# 15 kW belt-drive servo motor

**Who and why**
- We sell drives from a catalogue to builders of packaging and woodworking machines.
- They want an AC servo motor that arrives with its belt plate, belt take-up and toothed pulley. Others will buy it bare, on the standard flange.

**Performance**
- 15 kW: 95.4 N m continuous at 1,500 rpm; 224 N m peak; 2,000 rpm top speed
- Three-phase 200 V class drive: 78 A continuous, 170 A peak
- Absolute position, 12 bits a turn; turns still counted on the drive's 3.6 V battery
- Shaft load 5,000 N radial at the belt, with 2,150 N axial; 12,000 h bearing life at 1,500 rpm
- No holding brake

**Must fit**
- Pilot 200 h7; four 13.5 mm holes on a 235 mm circle
- Shaft end 55 m6 x 110 mm, key 16 x 10
- Belt of 8 mm pitch, up to 85 mm wide, centred 63 mm ahead of the mounting face; 32-tooth pulley
- Machine frame: opening 225 mm high, open toward the side away from the driven pulley; slotted M10 fixings in two rows, 139 mm above and below the shaft, at 12, 56, 105 and 130 mm toward the driven pulley
- Take-up 25 mm; the frame offers an edge 10 to 35 mm past the shaft, on the side away from the driven pulley
- Receptacles MS3102A32-17P (power) and MS3102A20-29P (signals)

**Limits**
- 540 mm behind the mounting face; 185 mm above the shaft, plugs off
- 105 kg complete
- Air up to 40 °C, no fan; storage to -20 °C
- IP67 with plugs mated, shaft opening excepted

**Business**
- 2,000 a year
- Factory cost about 2,200 dollars; tooling repaid within two years

---

**Torque inside a 225 mm opening**

The opening limits the body to about 220 mm, and the 200 mm pilot suggests a 200 mm stator inside it. A motor's torque follows the shear stress in the air gap. With a rotor 115 mm across and a stack 230 mm long, rated torque needs 95.4 / (2π × 0.0575² × 0.23) = 20 kPa, which is modest enough for a motor without a fan. A thinner rotor would have less inertia, but at the same stress a 100 mm rotor needs 230 × (115/100)² = 304 mm of stack. That takes the motor from 481 mm behind the face to 555, past the 540 limit. A fatter rotor takes room from the slots. I stay with 115.

The stator has 36 slots and the rotor eight poles. Each phase has four parallel paths of three ten-turn coils. With nine turns the rated torque would take all 78 A, which is 95.4 / 78 = 1.22 N m/A, and the drive's 170 A would give only 208 of the 224 N m asked. Ten turns take 78 × 9/10 = 70.2 A, so a conductor of 4.05 mm² carries 70.2 / 4 = 17.6 A, or 4.3 A/mm². At 15 kW the working voltage is at least 15,000 / (√3 × 70.2) = 123 V at 1,500 rpm and 164 V at 2,000. That leaves the drive some margin, though less than the 148 V of nine turns. Two phases can share a slot, so an aramid separator lies between the coil sides and a glass laminate wedge closes each slot.

Cogging repeats every 5° with 36 slots and eight poles. I set the magnets in five rows, each turned 1° from the last, to spread them over that period. The magnets sit on five solid steel rings. The field in the rotor is nearly steady, so punched sheets would bring another die for little gain. A 0.5 mm glass band holds the magnets and leaves a 1 mm gap to the stator.

**An aluminium frame round a steel stack**

The frame weighs about 8 kg in aluminium. In iron with the same walls it would weigh 22, and the whole product 106 kg, over the limit. An extrusion also gives lengthwise fins at no machining cost. Its corners are cut back so that the M12 flange screws can be reached from behind.

Aluminium grows away from steel when hot. Over 200 mm the difference is 0.0022 mm per degree, so a light press would come loose. I grind the stack to 200.3 h6 for a 200 H7 bore. The least interference is 0.225 mm cold; with both at 110 °C, 0.225 - 90 × 0.0022 = 0.027 mm remains. Heating the frame to 160 °C opens the bore by 0.64 mm, so the stack drops in. Two dog-point screws in a keyway back up the fit. At peak they would share 224 / 0.1 = 2,240 N.

The price is stress. I estimate 125 MPa in the thinnest frame wall, and 160 at -20 °C, against about 170 for 6063-T6.

The two brackets are sand-cast iron, turned on their seats. They hold the bearings, and a pattern costs far less than a die of that size.

**What the belt does to the shaft**

The bearings' centres lie 355 mm apart and the belt pulls 95.5 mm ahead of the front one. So 5,000 N at the belt puts 5,000 × 450.5 / 355 = 6,350 N on the front bearing and 1,350 N on the rear. The shaft end is 55 mm and the seal runs on 60, so the next bearing bore that slides over both is 65: a 6313. With the axial load and the 400 N of the spring behind the rear bearing, its equivalent load is at most about 8.2 kN, and (92.5 / 8.2)³ million turns at 1,500 rpm is about 16,000 h. The rear bearing is a 6309.

The front bearing is held both ways. A forward push goes through the shaft's collar into the bracket; a rearward push goes through a circlip, the bearing and a retainer with four M6 screws. The rear bearing floats against a 400 N wave spring, because the frame outgrows the shaft by about 0.35 mm. Bending under the belt is 477 N m / 26,960 mm³ = 18 MPa in the 65 mm journal. The circlip groove governs: 395 N m / 23,400 mm³ = 17 MPa, or 85 with a notch factor of 5, against about 200 for C45 in fatigue.

**Position, and the way in for cables**

The encoder is optical: a 58 mm glass disc on the shaft's tail, a sensor board on the rear bracket and a collimated lamp aimed through the disc. The same heat growth closes the 1 mm gap between disc and mask by about 0.35 mm, so a shim sets it at assembly. The board is to count turns on the battery and send the position over its own serial pair; its controller isn't drawn.

The phase leads are 16 mm² and pass through a laminate bush into a box on the frame. Above the frame, the height limit leaves 49 mm under the receptacle's flange; a 29 mm box leaves about 14 mm under the contacts, and the leads drop almost straight through. Fifteen thin cores join the board to the signal receptacle, apart from the power leads. The leads are 40 mm longer than their run, so each receptacle lifts off for soldering. How the power leads' slack folds into the box must still be laid out. Box and encoder cup are thin, detailed and needed 2,000 times a year, so they are die-cast.

**Pulley, plate and take-up**

Thirty-two teeth of 8 mm give a pitch diameter of 81.5 mm. The pulley is steel, with a 100 mm face and a separate rim at its outer end. An integral rim would block the hob. Bolted to the shaft's end, the rim also clamps the pulley against the shaft's shoulder. I cut the grooves with a module 2.5 hob, so their flanks are involute.

The plate is 12 mm steel, laser-cut, centred on the pilot. The belt's 5,000 N × 63 mm = 315 N m loads the screws; the outermost, 118 mm apart, take 2.7 kN between the two rows. Two welded brackets carry M8 x 45 jack screws that push on the machine's edge. With a full nut engaged their tips reach from 37 to 8 mm past the shaft, which is 29 mm of take-up.

**Assembly and service**

The wound stator is shrunk into the frame. The rotor is built with both bearings and the front bracket, then lowered in from the front; the 100 mm rear bearing passes the 117 mm stator bore. The rear bracket, box and encoder follow, then the plate and pulley. Four screws free the encoder cup without opening the motor, and two free the pulley.

**Against the brief**

Besides the layout of the power leads' slack and the sums and changes named below, two things hold up the release: the encoder board's circuit, and the buyer's answer on peak belt load.

- Power, continuous torque within 78 A, 40 °C air without a fan: to be tested in a heat run. I estimate 119 to 127 °C in the class F winding. The run is at 70 A, which gives the 95.4 N m.
- Peak torque: missed at the belt, where the drive is limited to 160 N m; to be tested on the bare shaft. At 95.4 / 70.2 = 1.36 N m/A, 170 A gives 231 N m. That is only 3% over, so a peak test must show that saturation costs less. Work that out first; if it costs more, the stack must grow.
- 2,000 rpm: to be tested. The 164 V leaves out losses and inductance, so full torque at that speed isn't yet shown within 200 V; both must be added to the sum.
- Absolute position and battery count: missed until the board's circuit and firmware are designed. They must settle how a 5 V sensor and a 50 mA lamp can count turns on a 3.6 V battery; then both are to be tested.
- Shaft loads: met, at 85 of 200 MPa. But 224 N m at this pulley is 5,500 N of belt pull, over the rating. With 500 N in the slack side, 160 N m loads the shaft with 160 / 0.0407 + 2 × 500 = 4,930 N, so the drive's torque limit is set to 160 N m when the belt is fitted. The 224 N m peak is therefore missed at the belt, and the buyer must say whether 160 is enough. A belt set for the full peak would pull 5,500 + 2 × 500 = 6,500 N, at rest too, since the centres are fixed. The front bearing's equivalent load would rise by 0.56 × 1,500 × 450.5 / 355 = 1,070 N to 9.3 kN, and its life would fall to (92.5 / 9.3)³ million turns or 11,000 h, under the 12,000 asked.
- Bearing life: met by calculation, 16,000 h against 12,000; grease life to be tested.
- Pilot, holes, shaft end, key and receptacles: met in nominal size. The h7 and m6 bands must still join the pieces' tolerances. The flange is 220.8 mm at its widest, inside the 225 opening.
- Machine fixings: met, with 12 mm holes on the given positions. All lie on the belt side, so part of the motor overhangs them.
- Belt and pulley: pitch, tooth count, width and position met: the face spans 18 to 118 mm, the belt 20.5 to 105.5. Belt wear on involute flanks is to be tested, and the driven pulley must stop the belt from wandering inward.
- Take-up: met, 29 mm for 25.
- Length and height: met, 481 of 540 and 166 of 185 mm.
- Mass: met on an estimate of 92.5 kg, under 105.
- Storage at -20 °C: to be tested, once the stress at the groove roots is worked out; the frame's stress margin is small, 160 of 170 MPa.
- IP67: to be tested. The nitrile gaskets have little temperature to spare, and the signal gasket has no hard stop. All must become hydrogenated nitrile, and the signal gasket needs stops like the power box's.
- No brake: met.
- Cost and tooling: not costed. Both must be priced at 2,000 a year before dies are ordered. The extruded frame, sand-cast brackets, solid rotor rings and standard hob help both; only the sheets and two small housings need expensive dies.

One risk stays in production: the shoulders that seat the wedges can't be reached in a welded stack, so they are gauged on a single sheet.

design.py (build123d, millimetres) builds the pieces and their assembly, and ends with product, the parts list, where each made piece names the folder of its shop programs. Its other words: bodies: what moves as one, the first standing still; joins: how the copies of a body hold; joints: a tree, each at 0 in the pose drawn; cables: drawn only; order: each copy with the way it comes from, and how far; show: about six seconds of the product at work; stands: false if it is held, hung or bolted down; mounted: what a wall, door or bench holds; part_of: the larger machine; in_place: wound, tied or threaded where it sits; carries: the load of its use; yearly: how many are made in a year; spec: the ratings, loads, sizes and flows of such a product; drives: what moves each axis; tolerances: datums, sizes and fits that matter, by piece. Part 1 of 2:

FILE: design.py
"""15 kW AC servo motor, 200 V class, 1500 rpm, 95.4 N m, with its belt plate, tensioners and toothed pulley.

The shaft runs along +x, and the flange face lies at x = 0. Pieces on the shaft's line are built with their own z along
the shaft and their own y upward; their x is the product's y.
"""
import math

from build123d import *


# ---- Outline of frame and brackets: a cross with a round waist in each corner
SIDE = 220
ARM = 67  # half width of each arm
WAIST_R = 106
BEAD = (83.5, 71)  # outer corner of the bead at the root of each side ledge
DRAFT = 1
PINWHEEL = [(56, 99), (-99, 56), (-56, -99), (99, -56)]  # M10 bracket screws, one in each arm
BRACKET_SCREW, BRACKET_SCREW_L = 10, 30
SPOT_FACE, MOUNT_SPOT_D, REAR_SPOT_D = 0.5, 20, 17.5  # under the screw heads on cast faces

# ---- Frame
FRAME_FRONT, FRAME_L = -39, 350
FRAME_REAR = FRAME_FRONT - FRAME_L
FRAME_BORE = 200
EXTRUDED_BORE, COLLAR_BORE = 197, 198.6  # the stator stops on the collar
GROOVES, GROOVE_PITCH, GROOVE_W, GROOVE_DEEP, FIRST_GROOVE = 13, 8, 4.5, 13, -39
ROOT_R = 105  # no groove goes inside this circle
TOP_SLOTS, SLOT_DEEP = [(33, 42), (-39, -33), (-48, -42)], 10
FIN_R = 1
EYEBOLTS = [(-233, 57.5, 32), (-162, -57.5, 8)]  # x, y, angle of the ring
LEAD_HOLE = 44
BUSH_OD, BUSH_BORE, BUSH_L, BUSH_RIM_D, BUSH_RIM_T, BUSH_EDGE = 43.9, 40, 14, 48, 1.5, 0.7
FRAME_THREAD, EYE_THREAD, BOX_THREAD = 24, 20.5, 7.5  # depths

# ---- Spigots of both brackets
SPIGOT_D, SPIGOT_BORE, SPIGOT_L = 199.96, 186, 10  # they centre the rotor; the frame's mouths close to this size once the stator is shrunk in
ORING_CORD, ORING_GROOVE_D, ORING_GROOVE_W, ORING_LAND = 2.5, 196, 3.4, 3.3
LEAD_IN = 0.8

# ---- Front bracket
FLANGE_T, FLANGE_CORNERS = 24, 270
PILOT_D, PILOT_BORE, PILOT_H = 200, 182, 4  # 200 h7 pilot
MOUNT_CIRCLE, MOUNT_HOLE = 235, 13.5
DISH = 2  # face inside the pilot
DISH_POCKETS = dict(inner=49, outer=68, count=8, web=8, corner=4, floor=0, mouth=10, draft=5)
HUB_POCKETS = dict(inner=79, outer=91, count=4, web=20, corner=4, floor=-29, mouth=-57, draft=2)
FRONT_HUB_END = -51
BOLT_SINK, BOLT_SINK_D = 29, 17.5  # counterbores of the bracket screws
SEAL_D, SEAL_OD, SEAL_W, SEAL_SEAT, SEAL_LIP_D = 60, 80, 8, -6.5, 70
CLIP_ROOM_D, CLIP_ROOM = 124, -9

# ---- Bearings: bore, inner ring, outer ring's inside, outside, width
FRONT_BEARING, FRONT_BEARING_X = (65, 88, 121, 140, 33), -49  # 6313
REAR_BEARING, REAR_BEARING_X = (45, 62, 86, 100, 25), -400  # 6309
SEAT_PLAY, SEAT_GRIP = 0.02, 0.01  # H7 housings, k5 journals
JOURNAL_BAND = [-0.008, 0.003]  # k5, from the journals' size as drawn
RETAINER_OD, RETAINER_BORE, RETAINER_T, RETAINER_GAP = 172, 80, 7, 0.5
RETAINER_CIRCLE, RETAINER_SINK, RETAINER_SINK_D = 156, -9, 11
COPPER_RING = (6.2, 9.9, 1)  # DIN 7603 A 6 x 10, seals each retainer screw's hole
CLIP_T, CLIP_GROOVE_W, CLIP_GROOVE_D, CORE_CLIP_GROOVE_D, CORE_CLIP_PLAY = 2.5, 2.65, 62, 67, 0.3  # DIN 471, 65 x 2.5 and 70 x 2.5
WAVE_OD, WAVE_ID, WAVE_T, WAVE_H, WAVES = 99, 87, 1, 4, 4  # as fitted; it is 6.2 high when free

# ---- Rear bracket
REAR_PLATE_T, DOME_R, DOME_H = 10, 78, 19
DOME_END = FRAME_REAR - REAR_PLATE_T - DOME_H
RIB_STEP, RIB_W, RIB_ROOT_R, RIB_TIP_R = 15, 5, 97, 93
DOME_PAD_TOP, DOME_PAD_H = 85, 12
REAR_HUB_R, REAR_HUB_H, DOME_INSIDE_R, DOME_DEEP = 62, 17, 73, 21
REGISTER_D, REGISTER_H, REGISTER_DISH_D = 97.6, 4, 58
REAR_RELIEF_D, REAR_RELIEF, REAR_SHAFT_HOLE = 84, 3, 31
EARTH_AT, EARTH_BOSS_D = (-7, 64), 18

# ---- Stator: 36 slots, two layers, star connected
STACK_FRONT, SHEETS, SHEET_T = -95, 460, 0.5
STACK_L = SHEETS * SHEET_T
STACK_REAR = STACK_FRONT - STACK_L
STATOR_OD, STATOR_BORE = 200.3, 117  # shrunk into the frame, which is heated to 160 C for it; the fit stays tight when the motor is hot
SLOTS, TOOTH_W, SLOT_MOUTH = 36, 5.4, 2.5
TIP_R, NECK_R, WEDGE_R, SLOT_END_R, SLOT_CORNER = 59.5, 60.7, 62.2, 87, 0.8
SEAMS, SEAM_W, SEAM_DEEP = 6, 8, 1.5  # grooves for the welds along the back
LOCK_W, LOCK_DEEP = 5.6, 3.5  # keyway underneath, in which two dog points keep the stack from turning
LOCK_SCREWS, LOCK_SCREW_L, DOG_D, DOG_L = [STACK_FRONT - 55, STACK_REAR + 55], 12, 5.5, 4  # ISO 4028 M8
LINER_T, CUFF, WEDGE_PLAY = 0.3, 3, 0.1
LAYERS = [(62.6, 74), (74.6, 86)]  # the coil side at the mouth, and the one at the floor
PHASE_PAPER_R, PHASE_PAPER_T, PHASE_PAPER_W = 74.1, 0.2, 22  # a band between the two layers of each end winding
COIL_SPAN, COIL_STRAIGHT, COIL_SLANT, COIL_NOSE = 4, 4, 21, 6  # span in slots
LEAD_D, RING_D, LINK_D = 7, 5, 3  # 16, 10 and 4.05 mm2

# ---- Rotor: 8 poles in 5 rows, each row turned on against cogging
CORE_OD, CORE_BORE = 102, 70
POLES, ROWS, ROW_SKEW = 8, 5, 1
MAGNET_T, MAGNET_EDGE, MAGNET_ARC, MAGNET_CROWN, MAGNET_GAP = 6, 2.4, 40, 18, 0.1
BAND_T = 0.5
RING_OD, RING_T, RING_HOLES, RING_HOLE_D, RING_CIRCLE = 114, 10, 12, 6, 92
CORE_KEY, CORE_KEY_SUNK, CORE_KEYWAY = (20, 12, 220), 7.5, 4.9  # DIN 6885 A

# ---- Shaft
SHAFT_END, SHAFT_END_L, SHAFT_END_D = 116, 110, 55.02  # 55 m6
SHOULDER = SHAFT_END - SHAFT_END_L
COLLAR_D, REAR_STEP_D, STUB_D, STUB_END, NOSE_D, NOSE_L = 78, 55, 30, -424, 11.98, 11
CORE_SEAT_D = 70.08  # core and balance rings are shrunk on
KEY, KEY_SUNK, KEYWAY, KEY_X = (16, 10, 90), 6, 4.3, 63  # DIN 6885 A
KEY_PLAY = 0.04  # in the hubs
END_SCREW_R = 19
END_THREAD, NOSE_THREAD = 17, 11

# ---- Pulley: 32 grooves for a belt of 8 mm pitch
TEETH, PULLEY_OD, PULLEY_FACE = 32, 80.16, 100
PULLEY_BORE, PULLEY_HUB_D, PULLEY_HUB_L = 55.06, 70, 12
PULLEY_L = PULLEY_HUB_L + PULLEY_FACE
MODULE, HOB_SHIFT, HOB_BACKLASH, HOB_ANGLE = 2.5, -0.55, 1.1, 20
GROOVE_FLOOR, GROOVE_FILLET = 3.7, 1.3
RIM_D, RIM_T, RIM_FLARE = 88, 5, 1
RIM_BOSS_D, RIM_BOSS_H, RIM_PLUG_D, RIM_PLUG_H = 58, 7, 54.9, 1.5

# ---- Belt plate and its two tensioners
PLATE_T, PLATE_FAR, PLATE_STEP, PLATE_NEAR, PLATE_TOP, PLATE_LEDGE = 12, 143, -12, -111, 152, 113
PLATE_BORE, PLATE_CORNER = 200.1, 5
PLATE_HOLES, PLATE_HOLE_Z, PLATE_HOLE_D = [12, 56, 105, 130], 139, 12
AXIS_Z = PLATE_TOP
LUG_T, LUG_BACK, LUG_FRONT, LUG_IN, LUG_KNEE, LUG_TOE = 5, -24, 4, -41, -86, 2
LUG_W, LUG_L, LUG_H = LUG_FRONT - LUG_BACK, LUG_IN - PLATE_NEAR, PLATE_TOP - PLATE_LEDGE - LUG_T
JACK_X, JACK_Z, JACK_TIP, JACK_L = -12.5, 137, -12, 45  # they push on the machine's frame behind the plate, and so draw the belt tight

# ---- Power box and receptacles (MS3102: flange, hole pitch, hole, flange thickness, shell, its height, rear barrel, its length)
GASKET_T, GASKET_GAP = 1, 0.8  # cut, and squeezed
POWER_X = -353
BOX_H, BOX_REAR, BOX_FRONT, BOX_FOOT_W, BOX_TOP_L, BOX_TOP_W, BOX_CORNER = 29, -34, 44, 61, 60, 59, 4
BOX_WALL, BOX_ROOF, BOX_BOSS, BOX_HOLE = 3, 4, 10, 49.5
TOP_STOP_D, FOOT_STOP_D, FOOT_STOP_Y, EAR_STOP_D = 7.5, 4, 28, 8.4  # bare pads that set each gasket's squeeze and earth the castings
BOX_Z = SIDE / 2 + GASKET_GAP
POWER_Z = BOX_Z + BOX_H + GASKET_GAP
SHELL_32 = (57.2, 44.45, 4.4, 3.2, 50.8, 22.2, 48.4, 8)
SHELL_20 = (38.1, 29.36, 3.2, 2.8, 31.75, 19, 28.6, 7)
POWER_PIN_D, POWER_PIN_PITCH, POWER_CUP = 5.7, 14.4, 16
SIGNAL_PIN_D, SIGNAL_RINGS, SIGNAL_CUP = 1.6, [(0, 1), (4.6, 5), (9.2, 11)], 11
LABEL, LABEL_X, TAG, TAG_AT, LABEL_T = (72, 52), -177, (42, 11), (3, 19), 0.1

# ---- Encoder housing
HOUSING_X = DOME_END - GASKET_GAP
HOUSING_L, HOUSING_SMOOTH, HOUSING_R, CUP_R = 62.2, 29.2, 52.5, 48.5
CUP_RIB_R, CUP_RIB_W, CUP_RIB_STEP, CUP_RIB_FIRST = 51.8, 4.4, 10, 30
EAR_ANGLE, EAR_R, EAR_D, EAR_T = 28, 57, 10, 22
STAY_ANGLES, STAY_R, STAY_W = (159, 249, 339), 56, 3
PAD_W, PAD_TOP, SIGNAL_X = 41, 62, -461
HOUSING_BORE, CUP_BORE, HOUSING_WALL, PAD_ROOF, PAD_HOLE = 98, 90, 3, 6, 29.5
SIGNAL_Z = PAD_TOP + GASKET_GAP

# ---- Encoder: optical, 12 bit absolute
SPACER_L, BOARD_D, BOARD_HOLE, BOARD_T, BOARD_SCREW_HOLE = 5, 86, 27, 1.6, 3.2
BOARD_X = DOME_END - REGISTER_H - SPACER_L
BOARD_FACE = BOARD_X - BOARD_T
BOARD_SCREWS, HEAD_SCREWS = [(-33, 17), (33, 17)], [(-11, -36), (11, -36)]
TRACK_R, SENSOR, MASK = 23, (10.3, 7.5, 2.4), (8, 7, 0.5)
DISC_D, DISC_BORE, DISC_T, DISC_GAP = 58, 16.05, 1, 1  # the gap when cold; it closes by 0.35 as the frame warms
SHIM = (12, 18, 0.5)  # DIN 988, picked from 0.1 to 1 at assembly to set the gap
HUB_X = STUB_END - SHIM[2]
DISC_X = BOARD_FACE - SENSOR[2] - MASK[2] - DISC_GAP
HUB_D, HUB_NOSE_D, HUB_BORE, HUB_L, HUB_DEEP = 25, 16, 12, 15, 11.5
LAMP_D, LAMP_L, LAMP_FLANGE_D, LAMP_FLANGE_T, LAMP_LENS = 7.9, 6.5, 9.2, 1, 1.8  # its parallel beam covers all twelve tracks, and keeps their shadows sharp across the gap
HEAD_W, HEAD_FOOT, HEAD_NOSE_W, HEAD_REACH, HEAD_GAP, HEAD_H, HEAD_STEP = 30, 9, 11, 18, 6, 12, 0.5
SOCKET, SOCKET_Y, PLUG = (31.9, 4.5, 6), 35, (30.2, 3.2, 7)  # JST PH, 15 ways
LAMP_SOCKET, LAMP_SOCKET_AT, LAMP_PLUG = (5.9, 4.5, 6), (-27, -25), (4.2, 3.2, 7)  # JST PH, 2 ways
SOCKET_FLOOR, PLUG_PITCH, WAYS, CORE_D = 1.5, 2, 15, 1.2

CLEARANCE = {3: 3.4, 4: 4.5, 5: 5.5, 6: 6.6, 8: 9, 10: 11}
PITCH = {3: 0.5, 4: 0.7, 5: 0.8, 6: 1, 8: 1.25, 10: 1.5}
UP = (Align.CENTER, Align.CENTER, Align.MIN)
DOWN = (Align.CENTER, Align.CENTER, Align.MAX)


def polar(r, angle):
    return r * math.cos(math.radians(angle)), r * math.sin(math.radians(angle))


def square(pitch):
    return [(a * pitch / 2, b * pitch / 2) for a, b in ((1, 1), (-1, 1), (-1, -1), (1, -1))]


MOUNT_HOLES = [polar(MOUNT_CIRCLE / 2, 45 + 90 * k) for k in range(4)]
RETAINER_SCREWS = [polar(RETAINER_CIRCLE / 2, 90 * k) for k in range(4)]
EAR_ANGLES = [EAR_ANGLE + 90 * k for k in range(4)]
EARS = [polar(EAR_R, a) for a in EAR_ANGLES]
END_SCREWS = [(END_SCREW_R, 0), (-END_SCREW_R, 0)]
POWER_SCREWS, SIGNAL_SCREWS = square(SHELL_32[1]), square(SHELL_20[1])
EAR_THREAD, BOARD_THREAD, EARTH_THREAD = 8.5, 7.5, 12  # depths


def half_section(points):
    """The closed outline of (radius, z) points, ready to revolve about z."""
    with BuildSketch() as section:
        Polygon(*points, align=None)
    return Plane.XZ * section.sketch


def tube(inner, outer, z0, z1, edge=0):
    """Half section of a ring, by its diameters, with chamfered edges."""
    a, b = inner / 2, outer / 2
    if not edge:
        return [(a, z0), (b, z0), (b, z1), (a, z1)]
    return [(a, z0 + edge), (a + edge, z0), (b - edge, z0), (b, z0 + edge), (b, z1 - edge), (b - edge, z1), (a + edge, z1), (a, z1 - edge)]


def tapped_hole(size, depth):
    """A blind thread down from z = 0, with the tap drill's run-out and point under it."""
    core, drilled = (size - PITCH[size]) / 2, depth + 2 * PITCH[size]
    with BuildPart() as hole:
        revolve(half_section([(0, 0), (size / 2, 0), (size / 2, -depth), (core, -depth), (core, -drilled), (0, -drilled - 0.6 * core)]), axis=Axis.Z)
    return hole.part


def on_face(z, points, way=1):
    """Places on a face square to z that looks along +z, or along -z."""
    return Locations(*[Location((x, y, z), (0 if way > 0 else 180, 0, 0)) for x, y in points])


def cross_outline(corner):
    with BuildSketch() as outline:
        Rectangle(SIDE, 2 * ARM)
        Rectangle(2 * ARM, SIDE)
        Circle(WAIST_R)
        Rectangle(2 * BEAD[0], 2 * BEAD[1])
        if corner:
            fillet([v for v in outline.vertices() if max(abs(v.X), abs(v.Y)) > SIDE / 2 - 1], corner)
    return outline.sketch


def pockets(inner, outer, count, web, corner, floor, mouth, draft):
    """A ring of cast pockets between webs, which open out from their floor."""
    def plan(z):
        grow = abs(z - floor) * math.tan(math.radians(draft))
        with BuildSketch() as sectors:
            Circle(outer + grow)
            Circle(inner - grow, mode=Mode.SUBTRACT)
            with PolarLocations((inner + outer) / 2, count):
                Rectangle(outer, web - 2 * grow, mode=Mode.SUBTRACT)
            fillet(sectors.vertices(), corner + grow)
        return Plane.XY.offset(z) * sectors.faces().sort_by_distance(polar(outer, 180 / count))[0]

    with BuildPart() as pocket:
        loft([plan(floor), plan(mouth)])
    with BuildPart() as ring:
        with PolarLocations(0, count):
            add(pocket.part)
    return ring.part


def spigot_profile(z, way):
    """A bracket's spigot with its O-ring groove, from the face at z out to its end."""
    r, floor = SPIGOT_D / 2, ORING_GROOVE_D / 2
    steps = [(r, 0), (r, ORING_LAND), (floor, ORING_LAND), (floor, ORING_LAND + ORING_GROOVE_W), (r, ORING_LAND + ORING_GROOVE_W), (r, SPIGOT_L - LEAD_IN), (r - LEAD_IN, SPIGOT_L)]
    return [(radius, z + way * along) for radius, along in steps]


# ---------------------------------------------------------------- Frame

def frame_section():
    with BuildSketch() as section:
        add(cross_outline(0))
        for side in (1, -1):
            for k in range(GROOVES):
                y = FIRST_GROOVE + k * GROOVE_PITCH
                floor = max(math.sqrt(ROOT_R**2 - max(abs(y) - GROOVE_W / 2, 0) ** 2), SIDE / 2 - GROOVE_DEEP)
                with Locations((side * SIDE / 2, side * y)):
                    Rectangle(SIDE - 2 * floor, GROOVE_W, mode=Mode.SUBTRACT)
            for a, b in TOP_SLOTS:
                with Locations((side * (a + b) / 2, side * SIDE / 2)):
                    Rectangle(b - a, 2 * SLOT_DEEP, mode=Mode.SUBTRACT)
        fillet(section.vertices(), FIN_R)
        Circle(EXTRUDED_BORE / 2, mode=Mode.SUBTRACT)
    return section.sketch


STATOR_STOP, STOP_RAMP, REAR_SEAT_L = STACK_REAR - FRAME_FRONT, 1.5, SPIGOT_L + 1


def make_frame():
    r, collar = FRAME_BORE / 2, COLLAR_BORE / 2
    with BuildPart() as frame:
        extrude(frame_section(), amount=-FRAME_L)
        revolve(half_section([(0, 0), (r + LEAD_IN, 0), (r, -2 * LEAD_IN), (r, STATOR_STOP), (collar, STATOR_STOP - STOP_RAMP), (collar, REAR_SEAT_L - FRAME_L),
                              (r, REAR_SEAT_L - FRAME_L), (r, 2 * LEAD_IN - FRAME_L), (r + LEAD_IN, -FRAME_L), (0, -FRAME_L)]), axis=Axis.Z, mode=Mode.SUBTRACT)
        for z, way in ((0, 1), (-FRAME_L, -1)):
            with on_face(z, PINWHEEL, way):
                add(tapped_hole(BRACKET_SCREW, FRAME_THREAD), mode=Mode.SUBTRACT)
        on_top = lambda x, y: Location((y, SIDE / 2, x - FRAME_FRONT), (-90, 0, 0))
        with Locations(*[on_top(x, y) for x, y, _ in EYEBOLTS]):
            add(tapped_hole(10, EYE_THREAD), mode=Mode.SUBTRACT)
        with Locations(*[on_top(POWER_X + x, y) for x, y in POWER_SCREWS]):
            add(tapped_hole(4, BOX_THREAD), mode=Mode.SUBTRACT)
        with Locations(on_top(POWER_X, 0)):
            Cylinder(LEAD_HOLE / 2, SIDE / 4, align=DOWN, mode=Mode.SUBTRACT)
        with Locations(*[Rot(0, 0, 180) * on_top(x, 0) for x in LOCK_SCREWS]):
            Cylinder(8 / 2, SIDE / 4, align=DOWN, mode=Mode.SUBTRACT)
    return frame.part


# ---------------------------------------------------------------- Front bracket and retainer

FRONT_SEAT_R, FRONT_SHOULDER = (FRONT_BEARING[3] + SEAT_PLAY) / 2, FRONT_BEARING_X + FRONT_BEARING[4]
FRONT_SPIGOT_END = FRAME_FRONT - SPIGOT_L
SEAL_BORE = [(SEAL_OD / 2 + LEAD_IN / 2, DISH), (SEAL_OD / 2, DISH - LEAD_IN), (SEAL_OD / 2, SEAL_SEAT), (SEAL_LIP_D / 2, SEAL_SEAT)]
FRONT_BORE = [(FRONT_SEAT_R + LEAD_IN, FRONT_HUB_END), (FRONT_SEAT_R, FRONT_HUB_END + LEAD_IN), (FRONT_SEAT_R, FRONT_SHOULDER), (CLIP_ROOM_D / 2, FRONT_SHOULDER),
              (CLIP_ROOM_D / 2, CLIP_ROOM), (SEAL_LIP_D / 2, CLIP_ROOM)]


def flange_outline():
    with BuildSketch() as outline:
        Rectangle(SIDE, SIDE)
        Circle(FLANGE_CORNERS / 2, mode=Mode.INTERSECT)
    return outline.sketch


def front_body(stock=0):
    """The flange and the step behind it, with stock on both faces."""
    back = Plane.XY.offset(-FLANGE_T)
    with BuildPart() as body:
        extrude(back * flange_outline(), amount=FLANGE_T, taper=-DRAFT)
        if stock:
            extrude(body.faces().sort_by(Axis.Z)[-1], amount=stock, taper=2 * DRAFT)
        extrude(back * cross_outline(2), amount=stock - FLANGE_T - FRAME_FRONT, dir=(0, 0, -1), taper=DRAFT)
    return body.part


def make_front_bracket():
    with BuildPart() as bracket:
        add(front_body())
        revolve(half_section([(0, 0), (PILOT_D / 2, 0), (PILOT_D / 2, PILOT_H - LEAD_IN), (PILOT_D / 2 - LEAD_IN, PILOT_H), (PILOT_BORE / 2, PILOT_H), (PILOT_BORE / 2, DISH), (0, DISH)]), axis=Axis.Z)
        revolve(half_section([(0, FRAME_FRONT), *spigot_profile(FRAME_FRONT, -1), (RETAINER_OD / 2, FRONT_SPIGOT_END), (RETAINER_OD / 2, FRONT_HUB_END), (0, FRONT_HUB_END)]), axis=Axis.Z)
        add(pockets(**HUB_POCKETS), mode=Mode.SUBTRACT)
        add(pockets(**DISH_POCKETS), mode=Mode.SUBTRACT)
        revolve(half_section([(0, DISH), *SEAL_BORE, *FRONT_BORE[::-1], (0, FRONT_HUB_END)]), axis=Axis.Z, mode=Mode.SUBTRACT)
        with on_face(-FLANGE_T, MOUNT_HOLES, -1):
            CounterBoreHole(MOUNT_HOLE / 2, MOUNT_SPOT_D / 2, SPOT_FACE)
        with on_face(0, PINWHEEL):
            CounterBoreHole(CLEARANCE[BRACKET_SCREW] / 2, BOLT_SINK_D / 2, BOLT_SINK)
        with on_face(DISH, RETAINER_SCREWS):
            CounterBoreHole(CLEARANCE[6] / 2, RETAINER_SINK_D / 2, DISH - RETAINER_SINK)
    return bracket.part


RETAINER_NOSE = FRONT_BEARING_X - FRONT_HUB_END + RETAINER_GAP
RETAINER_PROFILE = [(RETAINER_BORE / 2, -0.5), (CLIP_ROOM_D / 2, -0.5), (CLIP_ROOM_D / 2, RETAINER_NOSE), (FRONT_SEAT_R - 0.6, RETAINER_NOSE), (FRONT_SEAT_R - 0.1, RETAINER_NOSE - 0.5),
                    (FRONT_SEAT_R - 0.1, 0), (RETAINER_OD / 2, 0), (RETAINER_OD / 2, 1 - RETAINER_T), (RETAINER_OD / 2 - 1, -RETAINER_T), (RETAINER_BORE / 2, -RETAINER_T)]


def make_bearing_retainer():  # clamps the front bearing's outer ring
    with BuildPart() as retainer:
        revolve(half_section(RETAINER_PROFILE), axis=Axis.Z)
        with on_face(0, RETAINER_SCREWS):
            Hole(6 / 2)
    return retainer.part


# ---------------------------------------------------------------- Rear bracket

DOME_Z, REAR_SEAT_R = DOME_END - FRAME_REAR, (REAR_BEARING[3] + SEAT_PLAY) / 2
WAVE_SEAT = REAR_BEARING_X - WAVE_H - FRAME_REAR
REAR_BORE = [(REAR_SEAT_R + LEAD_IN, REAR_HUB_H), (REAR_SEAT_R, REAR_HUB_H - LEAD_IN), (REAR_SEAT_R, WAVE_SEAT), (REAR_RELIEF_D / 2, WAVE_SEAT), (REAR_RELIEF_D / 2, WAVE_SEAT - REAR_RELIEF),
             (REAR_SHAFT_HOLE / 2, WAVE_SEAT - REAR_RELIEF)]
REGISTER = [(REGISTER_D / 2, DOME_Z), (REGISTER_D / 2, DOME_Z - REGISTER_H + 0.5), (REGISTER_D / 2 - 0.5, DOME_Z - REGISTER_H), (REGISTER_DISH_D / 2, DOME_Z - REGISTER_H),
            (REGISTER_DISH_D / 2, DOME_Z + 2), (REAR_SHAFT_HOLE / 2, DOME_Z + 2)]


def dome_rib():
    with BuildPart() as rib:
        for z, tip, width in ((-REAR_PLATE_T + 1, RIB_ROOT_R, RIB_W + 0.7), (DOME_Z + 1, RIB_TIP_R, RIB_W - 0.7)):
            with BuildSketch(Plane.XY.offset(z)):
                with Locations(((tip + DOME_R - 4) / 2, 0)):
                    RectangleRounded(tip - DOME_R + 4, width, 1.5)
        loft()
    return rib.part


def rear_shell(stock=0):
    """Plate, spigot, ribbed dome, register and hub, with stock on the faces that are turned."""
    spigot, register = SPIGOT_D / 2 + stock, REGISTER_D / 2 + stock
    with BuildPart() as shell:
        extrude(Plane.XY.offset(-REAR_PLATE_T) * cross_outline(2), amount=REAR_PLATE_T + stock, taper=-DRAFT)
        revolve(half_section([(0, SPIGOT_L + stock), (spigot, SPIGOT_L + stock), (spigot + stock / 8, 0), (DOME_R + 0.5, -REAR_PLATE_T), (DOME_R - 0.2, DOME_Z + 0.5), (DOME_R - 0.2 - stock / 2, DOME_Z - stock),
                              (register + stock / 8, DOME_Z - stock), (register, DOME_Z - REGISTER_H - stock), (0, DOME_Z - REGISTER_H - stock)]), axis=Axis.Z)
        with PolarLocations(0, 360 // RIB_STEP - 1, 90 + RIB_STEP, 360 - 2 * RIB_STEP, endpoint=True):
            add(dome_rib())
        with BuildSketch(Plane.XY.offset(-REAR_PLATE_T)):
            spread = math.tan(math.radians(RIB_STEP))
            Polygon(*[(s * y * spread, y) for s, y in ((1, DOME_R - 6), (1, DOME_PAD_TOP), (-1, DOME_PAD_TOP), (-1, DOME_R - 6))], align=None)
        extrude(amount=DOME_PAD_H, dir=(0, 0, -1), taper=2 * DRAFT)
        revolve(half_section([(0, -DOME_DEEP), (DOME_INSIDE_R - 0.8, -DOME_DEEP), (DOME_INSIDE_R, 0), (SPIGOT_BORE / 2, 0), (SPIGOT_BORE / 2 + 0.7, 2 * SPIGOT_L), (0, 2 * SPIGOT_L)]), axis=Axis.Z, mode=Mode.SUBTRACT)
        with BuildSketch(Plane.XY.offset(-DOME_DEEP - 1)):
            Circle(REAR_HUB_R)
            with Locations(EARTH_AT):  # boss for the earth screw
                SlotOverall(EARTH_BOSS_D + 12, EARTH_BOSS_D + 2, rotation=90)
        extrude(amount=DOME_DEEP + 1 + REAR_HUB_H + stock, taper=2 * DRAFT)
    return shell.part


def make_rear_bracket():
    with BuildPart() as bracket:
        add(rear_shell())
        revolve(half_section([*spigot_profile(0, 1)[1:], (WAIST_R, SPIGOT_L), (WAIST_R, ORING_LAND)]), axis=Axis.Z, mode=Mode.SUBTRACT)
        revolve(half_section([*REGISTER[1:3], (REGISTER_D / 2, DOME_Z - REGISTER_H)]), axis=Axis.Z, mode=Mode.SUBTRACT)
        revolve(half_section([(0, REAR_HUB_H), *REAR_BORE, *REGISTER[:2:-1], (0, DOME_Z - REGISTER_H)]), axis=Axis.Z, mode=Mode.SUBTRACT)
        with on_face(-REAR_PLATE_T, PINWHEEL, -1):
            CounterBoreHole(CLEARANCE[BRACKET_SCREW] / 2, REAR_SPOT_D / 2, SPOT_FACE)
        with on_face(DOME_Z, EARS, -1):
            add(tapped_hole(4, EAR_THREAD), mode=Mode.SUBTRACT)
        with on_face(DOME_Z - REGISTER_H, BOARD_SCREWS + HEAD_SCREWS, -1):
            add(tapped_hole(3, BOARD_THREAD), mode=Mode.SUBTRACT)
        with on_face(REAR_HUB_H, [EARTH_AT]):
            add(tapped_hole(6, EARTH_THREAD), mode=Mode.SUBTRACT)
    return bracket.part


# ---------------------------------------------------------------- Stator

def slot_half(r):
    """Half the slot's width at r: the teeth have parallel sides."""
    half_pitch = math.pi / SLOTS
    return r * math.tan(half_pitch) - TOOTH_W / 2 / math.cos(half_pitch)


def both_sides(points):
    return [(x, -y) for x, y in points] + points[::-1]


SLOT_SIDE = [(STATOR_BORE / 2 - 1, SLOT_MOUTH / 2), (TIP_R, SLOT_MOUTH / 2), (NECK_R, slot_half(NECK_R)), (SLOT_END_R, slot_half(SLOT_END_R))]
SEAM = both_sides([(STATOR_OD / 2 - SEAM_DEEP, SEAM_W / 2 - 1), (STATOR_OD / 2 + 1, SEAM_W / 2 + 0.7)])


def stator_slot():
    with BuildSketch() as slot:
        Polygon(*both_sides(SLOT_SIDE), align=None)
        fillet(slot.vertices().group_by(Axis.X)[-1], SLOT_CORNER)
    return slot.sketch


def stator_stack(stock=0):
    """The punched sheets, welded into one by six TIG seams along their back; stock lies on the outside, which is ground."""
    with BuildPart() as lamination:
        with BuildSketch():
            Circle(STATOR_OD / 2 + stock)
            Circle(STATOR_BORE / 2, mode=Mode.SUBTRACT)
            with PolarLocations(0, SLOTS):
                add(stator_slot(), mode=Mode.SUBTRACT)
            with PolarLocations(0, SEAMS, 180 / SLOTS):
                Polygon(*SEAM, align=None, mode=Mode.SUBTRACT)
            with Locations((0, -STATOR_OD / 2)):
                Rectangle(LOCK_W, 2 * LOCK_DEEP, mode=Mode.SUBTRACT)
        extrude(amount=STACK_L)
    return lamination.part


def make_stator_lamination():
    return stator_stack()


def make_slot_liner():
    outer = [(WEDGE_R, slot_half(WEDGE_R)), (SLOT_END_R - SLOT_CORNER, slot_half(SLOT_END_R - SLOT_CORNER)), (SLOT_END_R, slot_half(SLOT_END_R) - SLOT_CORNER)]
    inner = [(WEDGE_R, outer[0][1] - LINER_T), (outer[1][0] - 0.1, slot_half(outer[1][0] - 0.1) - LINER_T), (SLOT_END_R - LINER_T, outer[2][1] - 0.1)]
    with BuildPart() as liner:
        with BuildSketch(Plane.XY.offset(-CUFF)):
            Polygon(*both_sides(outer), align=None)
            Polygon(*both_sides(inner), align=None, mode=Mode.SUBTRACT)
        extrude(amount=STACK_L + 2 * CUFF)
    return liner.part


WEDGE = both_sides([(r, half - WEDGE_PLAY) for r, half in ((TIP_R + 0.2, SLOT_MOUTH / 2 + 0.23), (NECK_R, slot_half(NECK_R)), (WEDGE_R, slot_half(WEDGE_R)))])


def make_slot_wedge():
    with BuildPart() as wedge:
        with BuildSketch():
            Polygon(*WEDGE, align=None)
        extrude(amount=STACK_L)
    return wedge.part


SEPARATOR_W, SEPARATOR_L = 2 * (slot_half(LAYERS[1][0] - LINER_T) - LINER_T), STACK_L + 2 * COIL_STRAIGHT


def make_slot_separator():  # parts the two coil sides of a slot; its ends lap over the phase papers
    with BuildPart() as separator:
        with BuildSketch():
            Rectangle(SEPARATOR_W, SEPARATOR_L)
        extrude(amount=LINER_T)
    return separator.part


def make_coil():
    """Ten turns, from the mouth of one slot to the floor of the fourth next, with a diamond end at each side."""
    half_span, straight = COIL_SPAN * 180 / SLOTS, STACK_L / 2 + COIL_STRAIGHT
    apex = straight + COIL_SLANT

    def bundle(r0, r1, z, angle):
        with BuildSketch() as section:
            Polygon(*both_sides([(r, slot_half(r) - LINER_T) for r in (r0, r1)]), align=None)
        return Location((0, 0, z), (0, 0, angle)) * section.sketch

    with BuildPart() as coil:
        for layer, way in zip(LAYERS, (-1, 1)):
            stations = [(apex, 0), (straight + COIL_SLANT / 2, half_span / 2), (straight, half_span)]
            stations += [(-z, angle) for z, angle in stations[::-1]]
            loft([bundle(*layer, z, way * angle) for z, angle in stations], ruled=True)
        for end in (1, -1):
            loft([bundle(LAYERS[0][0] + inset, LAYERS[1][1] - inset, end * (apex + rise), 0) for inset, rise in ((0, 0), (0, COIL_NOSE / 2), (COIL_NOSE / 2, COIL_NOSE))], ruled=True)
    return coil.part


# ---------------------------------------------------------------- Rotor

CLIP_X, CORE_CLIP_X = FRONT_SHOULDER, STACK_REAR - RING_T - CORE_CLIP_PLAY - CLIP_GROOVE_W
CORE_SEAT = (STACK_REAR - RING_T - 9, STACK_FRONT + RING_T)
# Each step of the shaft from the pulley end: diameter, where it starts, where it ends
SHAFT_STEPS = [(SHAFT_END_D, SHAFT_END, SHOULDER), (SEAL_D, SHOULDER, CLIP_ROOM), (FRONT_BEARING[0] + SEAT_GRIP, CLIP_ROOM, FRONT_BEARING_X), (COLLAR_D, FRONT_BEARING_X, CORE_SEAT[1]),
               (CORE_SEAT_D, CORE_SEAT[1], CORE_SEAT[0]), (REAR_STEP_D, CORE_SEAT[0], REAR_BEARING_X + REAR_BEARING[4]),
               (REAR_BEARING[0] + SEAT_GRIP, REAR_BEARING_X + REAR_BEARING[4], REAR_BEARING_X - 1), (STUB_D, REAR_BEARING_X - 1, STUB_END), (NOSE_D, STUB_END, STUB_END - NOSE_L)]
SHAFT_TAIL, CORE_KEY_X = STUB_END - NOSE_L, (STACK_FRONT + STACK_REAR) / 2


def shaft_profile(stock=lambda d: 0):
    """(radius, z) from the pulley end; each step has a lead-in on the side that its part comes from."""
    points, collar = [], [s[0] for s in SHAFT_STEPS].index(COLLAR_D)
    for k, (d, start, end) in enumerate(SHAFT_STEPS):
        r, edge = d / 2 + stock(d), (0.5 if d in (NOSE_D, COLLAR_D) else 1) + stock(d)
        points += [(r - edge, start), (r, start - edge)] if k <= collar else [(r, start)]
        points += [(r, end + edge), (r - edge, end)] if k >= collar else [(r, end)]
    return points


def make_shaft():
    with BuildPart() as shaft:
        revolve(half_section([(0, SHAFT_END), *shaft_profile(), (0, SHAFT_TAIL)]), axis=Axis.Z)
        for floor, z in ((CLIP_GROOVE_D, CLIP_X), (CORE_CLIP_GROOVE_D, CORE_CLIP_X)):
            revolve(half_section(tube(floor, COLLAR_D, z, z + CLIP_GROOVE_W)), axis=Axis.Z, mode=Mode.SUBTRACT)
        for (width, height, length), floor, z in ((KEY, KEY_FLOOR, KEY_X), (CORE_KEY, CORE_KEY_FLOOR, CORE_KEY_X)):
            with BuildSketch(Plane((0, floor, z), (0, 0, 1), (0, 1, 0))):
                SlotOverall(length, width)
            extrude(amount=height, mode=Mode.SUBTRACT)
        with on_face(SHAFT_END, END_SCREWS):
            add(tapped_hole(8, END_THREAD), mode=Mode.SUBTRACT)
        with on_face(SHAFT_TAIL, [(0, 0)], -1):
            add(tapped_hole(5, NOSE_THREAD), mode=Mode.SUBTRACT)
    return shaft.part


KEY_FLOOR, CORE_KEY_FLOOR = round(SHAFT_END_D) / 2 - KEY_SUNK, CORE_BORE / 2 - CORE_KEY_SUNK


ROW_L, MAGNET_R = STACK_L / ROWS, CORE_OD / 2 + MAGNET_T
CORE_PROFILE = tube(CORE_BORE, CORE_OD, 0, ROW_L, 0.5)


def make_rotor_core():
    with BuildPart() as core:
        revolve(half_section(CORE_PROFILE), axis=Axis.Z)
        with BuildSketch():
            Rectangle(CORE_BORE / 2 + CORE_KEYWAY, CORE_KEY[0] + KEY_PLAY, align=(Align.MIN, Align.CENTER))
        extrude(amount=ROW_L, mode=Mode.SUBTRACT)
    return core.part


def make_magnet():
    r, half, crown = CORE_OD / 2, MAGNET_ARC / 2, MAGNET_CROWN / 2
    with BuildPart() as magnet:
        with BuildSketch(Plane.XY.offset(MAGNET_GAP / 2)):
            with BuildLine():
                ThreePointArc(polar(r, -half), (r, 0), polar(r, half))
                Polyline(polar(r, half), polar(r + MAGNET_EDGE, half), polar(MAGNET_R, crown))
                ThreePointArc(polar(MAGNET_R, crown), (MAGNET_R, 0), polar(MAGNET_R, -crown))
                Polyline(polar(MAGNET_R, -crown), polar(r + MAGNET_EDGE, -half), polar(r, -half))
            make_face()
        extrude(amount=ROW_L - MAGNET_GAP)
    return magnet.part


def make_magnet_band():
    with BuildPart() as band:
        revolve(half_section(tube(2 * MAGNET_R, 2 * (MAGNET_R + BAND_T), 0, STACK_L)), axis=Axis.Z)
    return band.part


def make_balance_ring():  # its holes are opened out to balance the rotor
    with BuildPart() as ring:
        revolve(half_section(tube(CORE_BORE, RING_OD, 0, RING_T, 0.5)), axis=Axis.Z)
        with PolarLocations(RING_CIRCLE / 2, RING_HOLES):
            Hole(RING_HOLE_D / 2)
    return ring.part


# ---------------------------------------------------------------- Pulley

def pulley_groove():
    pitch_r, angle = MODULE * TEETH / 2, math.radians(HOB_ANGLE)
    base_r, root_r = pitch_r * math.cos(angle), pitch_r + MODULE * (HOB_SHIFT - 1.25)
    involute = lambda a: math.tan(a) - a
    gap = (math.pi * MODULE / 2 - 2 * HOB_SHIFT * MODULE * math.tan(angle) + HOB_BACKLASH) / 2 / pitch_r
    flank = [polar(r, math.degrees(gap - involute(angle) + involute(math.acos(base_r / r)))) for r in (base_r, base_r + 1.2, pitch_r + 0.5)]
    floor = (root_r, GROOVE_FLOOR / 2)
    low = lambda p: (p[0], -p[1])
    with BuildSketch() as groove:
        with BuildLine():
            for side in (lambda p: p, low):
                Line(side(floor), side(flank[0]))
                ThreePointArc(*map(side, flank))
            Line(floor, low(floor))
            Line(flank[-1], low(flank[-1]))
        make_face()
        fillet(groove.vertices().group_by(Axis.X)[0], GROOVE_FILLET)
    return groove.sketch


PULLEY_PROFILE = [(PULLEY_BORE / 2, 0.5), (PULLEY_BORE / 2 + 0.5, 0), (PULLEY_HUB_D / 2 - 1, 0), (PULLEY_HUB_D / 2, 1), (PULLEY_HUB_D / 2, PULLEY_HUB_L), (PULLEY_OD / 2, PULLEY_HUB_L),
                  (PULLEY_OD / 2, PULLEY_L), (PULLEY_BORE / 2 + 0.5, PULLEY_L), (PULLEY_BORE / 2, PULLEY_L - 0.5)]


def make_pulley():
    with BuildPart() as pulley:
        revolve(half_section(PULLEY_PROFILE), axis=Axis.Z)
        with BuildSketch():
            with PolarLocations(0, TEETH, 180 / TEETH):
                add(pulley_groove())
            Rectangle(round(PULLEY_BORE) / 2 + KEYWAY, KEY[0] + KEY_PLAY, align=(Align.MIN, Align.CENTER))
        extrude(amount=PULLEY_L, mode=Mode.SUBTRACT)
    return pulley.part


RIM_PROFILE = [(0, -RIM_PLUG_H), (RIM_PLUG_D / 2 - 0.5, -RIM_PLUG_H), (RIM_PLUG_D / 2, 0.5 - RIM_PLUG_H), (RIM_PLUG_D / 2, 0), (PULLEY_OD / 2, 0), (RIM_D / 2, RIM_FLARE), (RIM_D / 2, RIM_T - 0.5),
               (RIM_D / 2 - 0.5, RIM_T), (RIM_BOSS_D / 2, RIM_T), (RIM_BOSS_D / 2, RIM_T + RIM_BOSS_H - 1), (RIM_BOSS_D / 2 - 1, RIM_T + RIM_BOSS_H), (0, RIM_T + RIM_BOSS_H)]


def make_pulley_rim():  # guides the belt, and clamps the pulley against the shaft's shoulder
    with BuildPart() as rim:
        revolve(half_section(RIM_PROFILE), axis=Axis.Z)
        with Locations(*END_SCREWS):
            Hole(CLEARANCE[8] / 2)
    return rim.part


# ---------------------------------------------------------------- Belt plate and tensioners

PLATE_OUTLINE = both_sides([(PLATE_NEAR, PLATE_LEDGE), (PLATE_STEP, PLATE_LEDGE), (PLATE_STEP, PLATE_TOP), (PLATE_FAR, PLATE_TOP)])
PLATE_FIXINGS = [(y, side * PLATE_HOLE_Z) for side in (1, -1) for y in PLATE_HOLES]


def plate_outline():
    with BuildSketch() as outline:
        Polygon(*PLATE_OUTLINE, align=None)
        fillet([v for v in outline.vertices() if v.X > PLATE_NEAR + 1], PLATE_CORNER)
    return outline.sketch


def make_belt_plate():
    with BuildPart() as plate:
        extrude(plate_outline(), amount=PLATE_T)
        Hole(PLATE_BORE / 2)
        with Locations(*MOUNT_HOLES):
            Hole(MOUNT_HOLE / 2)
        with Locations(*PLATE_FIXINGS):
            Hole(PLATE_HOLE_D / 2)
    return plate.part


FOOT_OUTLINE = [(0, 0), (LUG_W, 0), (LUG_W, LUG_L), (0, LUG_L)]
WEB_OUTLINE = [(0, 0), (LUG_L, 0), (LUG_L, LUG_H), (LUG_KNEE - PLATE_NEAR, LUG_H), (0, LUG_TOE)]
TAB_OUTLINE = [(0, 0), (LUG_W - LUG_T, 0), (LUG_W - LUG_T, LUG_H), (0, LUG_H)]
JACK_HOLE = (JACK_X - LUG_BACK, JACK_Z - PLATE_LEDGE - LUG_T)


def make_tensioner_foot():
    with BuildPart() as foot:
        with BuildSketch():
            Polygon(*FOOT_OUTLINE, align=None)
        extrude(amount=LUG_T)
    return foot.part


def make_tensioner_web():
    with BuildPart() as web:
        with BuildSketch():
            Polygon(*WEB_OUTLINE, align=None)
        extrude(amount=LUG_T)
    return web.part


def make_tensioner_tab():
    with BuildPart() as tab:
        with BuildSketch():
            Polygon(*TAB_OUTLINE, align=None)
        extrude(amount=LUG_T)
        with Locations(JACK_HOLE):
            Hole(8 / 2)
    return tab.part


# ---------------------------------------------------------------- Power box, gaskets and labels

BUSH_OUTSIDE = [(BUSH_OD / 2 - 0.4, -BUSH_L), (BUSH_OD / 2, 0.4 - BUSH_L), (BUSH_OD / 2, 0), (BUSH_RIM_D / 2, 0), (BUSH_RIM_D / 2, BUSH_RIM_T)]
BUSH_INSIDE = [(BUSH_BORE / 2 + BUSH_EDGE, BUSH_RIM_T), (BUSH_BORE / 2, BUSH_RIM_T - BUSH_EDGE), (BUSH_BORE / 2, BUSH_EDGE - BUSH_L), (BUSH_BORE / 2 + BUSH_EDGE, -BUSH_L)]


def make_lead_bush():  # keeps the leads off both edges of the frame's hole
    with BuildPart() as bush:
        revolve(half_section(BUSH_OUTSIDE + BUSH_INSIDE), axis=Axis.Z)
    return bush.part


def box_outline(z, wall=0):
    """The box's plan at a height; its front leans back."""
    up = z / BOX_H
    rear, front = BOX_REAR + up * (-BOX_TOP_L / 2 - BOX_REAR) + wall, BOX_FRONT + up * (BOX_TOP_L / 2 - BOX_FRONT) - 1.1 * wall
    with BuildSketch() as plan:
        with Locations(((rear + front) / 2, 0)):
            RectangleRounded(front - rear, BOX_FOOT_W + up * (BOX_TOP_W - BOX_FOOT_W) - 2 * wall, BOX_CORNER - 0.8 * wall)
    return Plane.XY.offset(z) * plan.sketch


def box_bosses():
    with BuildSketch() as bosses:
        for x, y in POWER_SCREWS:
            length, side = 3 * BOX_BOSS, math.copysign(1, y)
            with Locations((x - (length - BOX_BOSS) / 2 * (x < 0), y + side * (length - BOX_BOSS) / 2)):
                RectangleRounded(length if x < 0 else BOX_BOSS, length, BOX_BOSS / 2 - 0.5)
    return bosses.sketch


def box_room():
    with BuildPart() as room:
        loft([box_outline(0, BOX_WALL), box_outline(BOX_H - BOX_ROOF, BOX_WALL)])
        fillet(room.edges().group_by(Axis.Z)[-1], 1.2)
        extrude(box_bosses(), amount=BOX_H, taper=-1.5 * DRAFT, mode=Mode.SUBTRACT)
        with Locations((0, 0, BOX_H - BOX_ROOF)):
            Cone(BOX_HOLE / 2 + 0.3, BOX_HOLE / 2, BOX_ROOF, align=UP)
    return room.part


def box_outside():
    with BuildPart() as outside:
        loft([box_outline(0), box_outline(BOX_H)])
        with on_face(BOX_H, POWER_SCREWS):
            Cone(TOP_STOP_D / 2, TOP_STOP_D / 2 - 0.1, GASKET_GAP, align=UP)
        with on_face(0, [(x, math.copysign(FOOT_STOP_Y, y)) for x, y in POWER_SCREWS], -1):
            Cone(FOOT_STOP_D / 2 + 0.1, FOOT_STOP_D / 2, GASKET_GAP, align=UP)
    return outside.part


def make_power_box():
    with BuildPart() as box:
        add(box_outside())
        add(box_room(), mode=Mode.SUBTRACT)
        with Locations(*POWER_SCREWS):  # cored
            Cone(CLEARANCE[4] / 2 + 0.5, CLEARANCE[4] / 2, BOX_H + GASKET_GAP, align=UP, mode=Mode.SUBTRACT)
    return box.part


def gasket(outline, opening, holes=(), hole=None):
    with BuildPart() as sheet:
        with BuildSketch():
            add(outline)
            add(opening, mode=Mode.SUBTRACT)
            for place in holes:
                add(Pos(*place) * hole, mode=Mode.SUBTRACT)
        extrude(amount=GASKET_T)
    return sheet.part


def make_box_gasket():  # each screw and its stop lie in a notch, outside the sealing band
    notches = [(x, y + math.copysign(FOOT_STOP_D + 1, y)) for x, y in POWER_SCREWS]
    return gasket(box_outline(0), Circle(BUSH_RIM_D / 2 + 0.5), notches, SlotCenterToCenter(2 * FOOT_STOP_D + 2, FOOT_STOP_D + 1, rotation=90))


def make_power_gasket():
    return gasket(RectangleRounded(SHELL_32[0], SHELL_32[0], 4), Circle(BOX_HOLE / 2), POWER_SCREWS, Circle(TOP_STOP_D / 2 + 0.25))


def make_signal_gasket():
    return gasket(RectangleRounded(SHELL_20[0] + 1.5, SHELL_20[0] + 1.5, 3), Circle(PAD_HOLE / 2), SIGNAL_SCREWS, Circle(CLEARANCE[3] / 2))


def make_housing_gasket():
    with BuildSketch() as outline:
        Circle(HOUSING_R)
        Rectangle(PAD_W, PAD_TOP, align=(Align.CENTER, Align.MIN))
    with BuildSketch() as opening:
        Circle(HOUSING_BORE / 2)
        Rectangle(PAD_W - 2 * HOUSING_WALL - 1, PAD_TOP - PAD_ROOF, align=(Align.CENTER, Align.MIN))
    return gasket(outline.sketch, opening.sketch)

def label(size):
    with BuildPart() as film:
        with BuildSketch():
            RectangleRounded(*size, 1)
        extrude(amount=LABEL_T)
    return film.part


def make_rating_label():
    return label(LABEL)


def make_box_label():
    return label(TAG)


# ---------------------------------------------------------------- Encoder

SIGNAL_AT = SIGNAL_X - HOUSING_X
LEAN = math.tan(math.radians(DRAFT))


def ear_holes():  # cored
    with BuildPart() as pins:
        with on_face(GASKET_GAP, EARS, -1):
            Cone(CLEARANCE[4] / 2 + 0.45, CLEARANCE[4] / 2, EAR_T + GASKET_GAP, align=UP)
    return pins.part


def housing_outside(stock=0):
    """The ribbed cup as the die forms it; stock lies on the pad."""
    back = dict(dir=(0, 0, -1), taper=DRAFT)
    end_r = CUP_R - LEAN * (HOUSING_L - HOUSING_SMOOTH)
    with BuildPart() as cup:
        revolve(half_section([(0, 0), (HOUSING_R, 0), (HOUSING_R - LEAN * HOUSING_SMOOTH, -HOUSING_SMOOTH), (CUP_R, -HOUSING_SMOOTH), (end_r, 1 - HOUSING_L), (end_r - 1, -HOUSING_L), (0, -HOUSING_L)]), axis=Axis.Z)
        with BuildSketch(Plane.XY.offset(-HOUSING_SMOOTH)):
            with PolarLocations(CUP_RIB_R - 3.5, (360 - 2 * CUP_RIB_FIRST) // CUP_RIB_STEP + 1, 90 + CUP_RIB_FIRST, 360 - 2 * CUP_RIB_FIRST, endpoint=True):
                RectangleRounded(7, CUP_RIB_W, 1.2)
        extrude(amount=HOUSING_L - HOUSING_SMOOTH - 1.5, **back)
        with BuildSketch():
            for angle in STAY_ANGLES:
                with PolarLocations(STAY_R - 4, 1, angle):
                    RectangleRounded(8, STAY_W, 1)
        extrude(amount=HOUSING_SMOOTH - 1, **back)
        with BuildSketch():
            for angle in EAR_ANGLES:
                with PolarLocations(EAR_R - EAR_D / 2, 1, angle):
                    SlotOverall(2 * EAR_D, EAR_D)
            with Locations(EARS[1]):  # this one runs into the pad
                Rectangle(EAR_D, EAR_D - 0.2, align=(Align.MIN, Align.CENTER))
        extrude(amount=EAR_T, **back)
        for z, lean in ((0, LEAN * HOUSING_L / 2), (-HOUSING_L, -LEAN * HOUSING_L / 2)):
            with BuildSketch(Plane.XY.offset(z)):
                Rectangle(PAD_W + 2 * lean, PAD_TOP + (stock + lean if stock else 0), align=(Align.CENTER, Align.MIN))
        loft()
        with on_face(0, EARS):
            Cone(EAR_STOP_D / 2, EAR_STOP_D / 2 - 0.1, GASKET_GAP, align=UP)
        add(ear_holes(), mode=Mode.SUBTRACT)
    return cup.part


def housing_room():
    step, floor = 4 - HOUSING_SMOOTH, HOUSING_WALL - HOUSING_L
    lean = 1.2 * LEAN
    with BuildPart() as room:
        revolve(half_section([(0, 0), (HOUSING_BORE / 2, 0), (HOUSING_BORE / 2 + lean * step, step), (CUP_BORE / 2, step), (CUP_BORE / 2 + lean * (floor - step), floor + 1), (CUP_BORE / 2 - 2, floor), (0, floor)]), axis=Axis.Z)
        with BuildSketch():
            RectangleRounded(PAD_W - 2 * HOUSING_WALL, PAD_TOP - PAD_ROOF + 0.6, 3, align=(Align.CENTER, Align.MIN))
        extrude(amount=-floor, dir=(0, 0, -1), taper=1.2 * DRAFT)
    return room.part


def make_encoder_housing():
    on_pad = lambda x, y, z: Location((x, y, z), (-90, 0, 0))
    with BuildPart() as housing:
        add(housing_outside())
        add(housing_room(), mode=Mode.SUBTRACT)
        with Locations(on_pad(0, PAD_TOP, SIGNAL_AT)):
            Cylinder(PAD_HOLE / 2, 2 * PAD_ROOF, align=DOWN, mode=Mode.SUBTRACT)
        with Locations(*[on_pad(x, PAD_TOP, SIGNAL_AT + z) for x, z in SIGNAL_SCREWS]):
            Cylinder(3 / 2, PAD_ROOF + 2, align=DOWN, mode=Mode.SUBTRACT)
    return housing.part


DISC_SEAT = HUB_X - DISC_X
HUB_PROFILE = [(HUB_BORE / 2 + 0.3, 0), (HUB_D / 2 - 0.3, 0), (HUB_D / 2, 0.3), (HUB_D / 2, DISC_SEAT), (HUB_NOSE_D / 2, DISC_SEAT), (HUB_NOSE_D / 2, HUB_L - 0.5), (HUB_NOSE_D / 2 - 0.5, HUB_L),
               (CLEARANCE[5] / 2, HUB_L), (CLEARANCE[5] / 2, HUB_DEEP), (HUB_BORE / 2, HUB_DEEP), (HUB_BORE / 2, 0.3)]


def make_encoder_hub():  # turned to the magnets' angle at assembly, then clamped by its screw
    with BuildPart() as hub:
        revolve(half_section(HUB_PROFILE), axis=Axis.Z)
    return hub.part


def make_encoder_board():
    with BuildPart() as board:
        Cylinder(BOARD_D / 2, BOARD_T, align=UP)
        Hole(BOARD_HOLE / 2)
        with Locations(*BOARD_SCREWS, *HEAD_SCREWS):
            Hole(BOARD_SCREW_HOLE / 2)
    return board.part


HEAD_Y, LAMP_HOLE = HEAD_SCREWS[0][1], 8


def head_outline():
    with BuildSketch() as plan:
        with Locations((0, HEAD_Y)):
            SlotOverall(HEAD_W + 1, HEAD_FOOT)
        with Locations((0, HEAD_Y)):
            Rectangle(HEAD_NOSE_W, -TRACK_R - HEAD_Y, align=(Align.CENTER, Align.MIN))
        with Locations((0, -TRACK_R)):
            Circle(HEAD_NOSE_W / 2)
        fillet([v for v in plan.vertices() if abs(abs(v.X) - HEAD_NOSE_W / 2) < 0.01 and v.Y < -TRACK_R - 1], 3.5)
    return plan.sketch


def make_lamp_holder():  # reaches over the code disc and aims the lamp at the sensor
    with BuildPart() as holder:
        extrude(head_outline(), amount=HEAD_H)
        with Locations((0, HEAD_Y + HEAD_FOOT / 2 + HEAD_STEP, 0)):
            Box(HEAD_W, HEAD_REACH, HEAD_GAP, align=(Align.CENTER, Align.MIN, Align.MIN), mode=Mode.SUBTRACT)
        with Locations(*HEAD_SCREWS):
            Hole(BOARD_SCREW_HOLE / 2)
        with Locations((0, -TRACK_R)):
            Hole(LAMP_HOLE / 2)
    return holder.part


# ---------------------------------------------------------------- Bought parts

def make_ring(inner, outer, height, edge=0):
    with BuildPart() as ring:
        revolve(half_section(tube(inner, outer, 0, height, edge)), axis=Axis.Z)
    return ring.part


def make_block(length, width, height):
    with BuildPart() as block:
        Box(length, width, height, align=UP)
    return block.part


def ball_track(bore, inner, outer, outside, width, play=0):
    with BuildPart() as track:
        with Locations((0, 0, width / 2)):
            Torus((bore + outside) / 4, 0.16 * (outside - bore) + play)
    return track.part


def make_outer_ring(bore, inner, outer, outside, width):
    a, b, c = inner / 2 + 0.05, outer / 2, outside / 2
    with BuildPart() as ring:
        revolve(half_section([(a, 1), (b, 1), (b, 0), (c - 1.5, 0), (c, 1.5), (c, width - 1.5), (c - 1.5, width), (b, width), (b, width - 1), (a, width - 1)]), axis=Axis.Z)
        add(ball_track(bore, inner, outer, outside, width))
    return ring.part


def make_inner_ring(bore, inner, outer, outside, width):
    with BuildPart() as ring:
        revolve(half_section(tube(bore, inner, 0, width, 1)), axis=Axis.Z)
        add(ball_track(bore, inner, outer, outside, width, 0.04), mode=Mode.SUBTRACT)
    return ring.part


def make_shaft_seal():
    r, h, w = SEAL_D / 2, (SEAL_OD - SEAL_D) / 2, SEAL_W
    case = [(0.93, 0), (1, 0.1), (1, 0.9), (0.93, 1), (0.76, 1), (0.72, 0.95), (0.72, 0.28)]
    lip = [(0.3, 0.28), (0.25, 0.42), (0.3, 0.56), (0.4, 0.62), (0.4, 0.7), (0.3, 0.76), (0.36, 0.88), (0.3, 0.95), (0.23, 0.95), (0, 0.72), (0.205, 0.28), (0.22, 0)]
    with BuildPart() as seal:
        revolve(half_section([(r + a * h, b * w) for a, b in case] + [(r + a * w, b * w) for a, b in lip]), axis=Axis.Z)
    return seal.part


def make_o_ring():
    with BuildPart() as ring:
        Torus((ORING_GROOVE_D + ORING_CORD) / 2, ORING_CORD / 2)
    return ring.part


def make_wave_spring():
    wave = (WAVE_H - WAVE_T) / 2
    edge = lambda d: Edge.make_spline([(*polar(d / 2, a), wave + wave * math.cos(math.radians(WAVES * a))) for a in range(0, 360, 10)], periodic=True)
    with BuildPart() as spring:
        extrude(Face.make_surface_from_curves(edge(WAVE_ID), edge(WAVE_OD)), amount=WAVE_T, dir=(0, 0, 1))
    return spring.part


def make_circlip(groove, width, lug):  # DIN 471
    inner, gap = groove / 2, 6.8
    with BuildPart() as clip:
        with BuildSketch():
            with Locations((0, 0.2 * width)):
                Circle(inner + 0.8 * width)
            Rectangle(gap + 12, inner + lug, align=(Align.CENTER, Align.MAX))
            Circle(inner + lug, mode=Mode.INTERSECT)
            Circle(inner, mode=Mode.SUBTRACT)
            Rectangle(gap, inner + 2 * lug, align=(Align.CENTER, Align.MAX), mode=Mode.SUBTRACT)
            with Locations((-gap / 2 - 3, -inner - lug / 2), (gap / 2 + 3, -inner - lug / 2)):
                Circle(1.5, mode=Mode.SUBTRACT)
        extrude(amount=CLIP_T)
    return clip.part


def make_key(width, height, length):
    with BuildPart() as key:
        with BuildSketch():
            SlotOverall(length, width)
        extrude(amount=height)
        chamfer(key.edges().filter_by(Axis.Z, reverse=True), 0.5)
    return key.part


def hexagon(across_flats):
    return RegularPolygon(across_flats / 2, 6, major_radius=False)
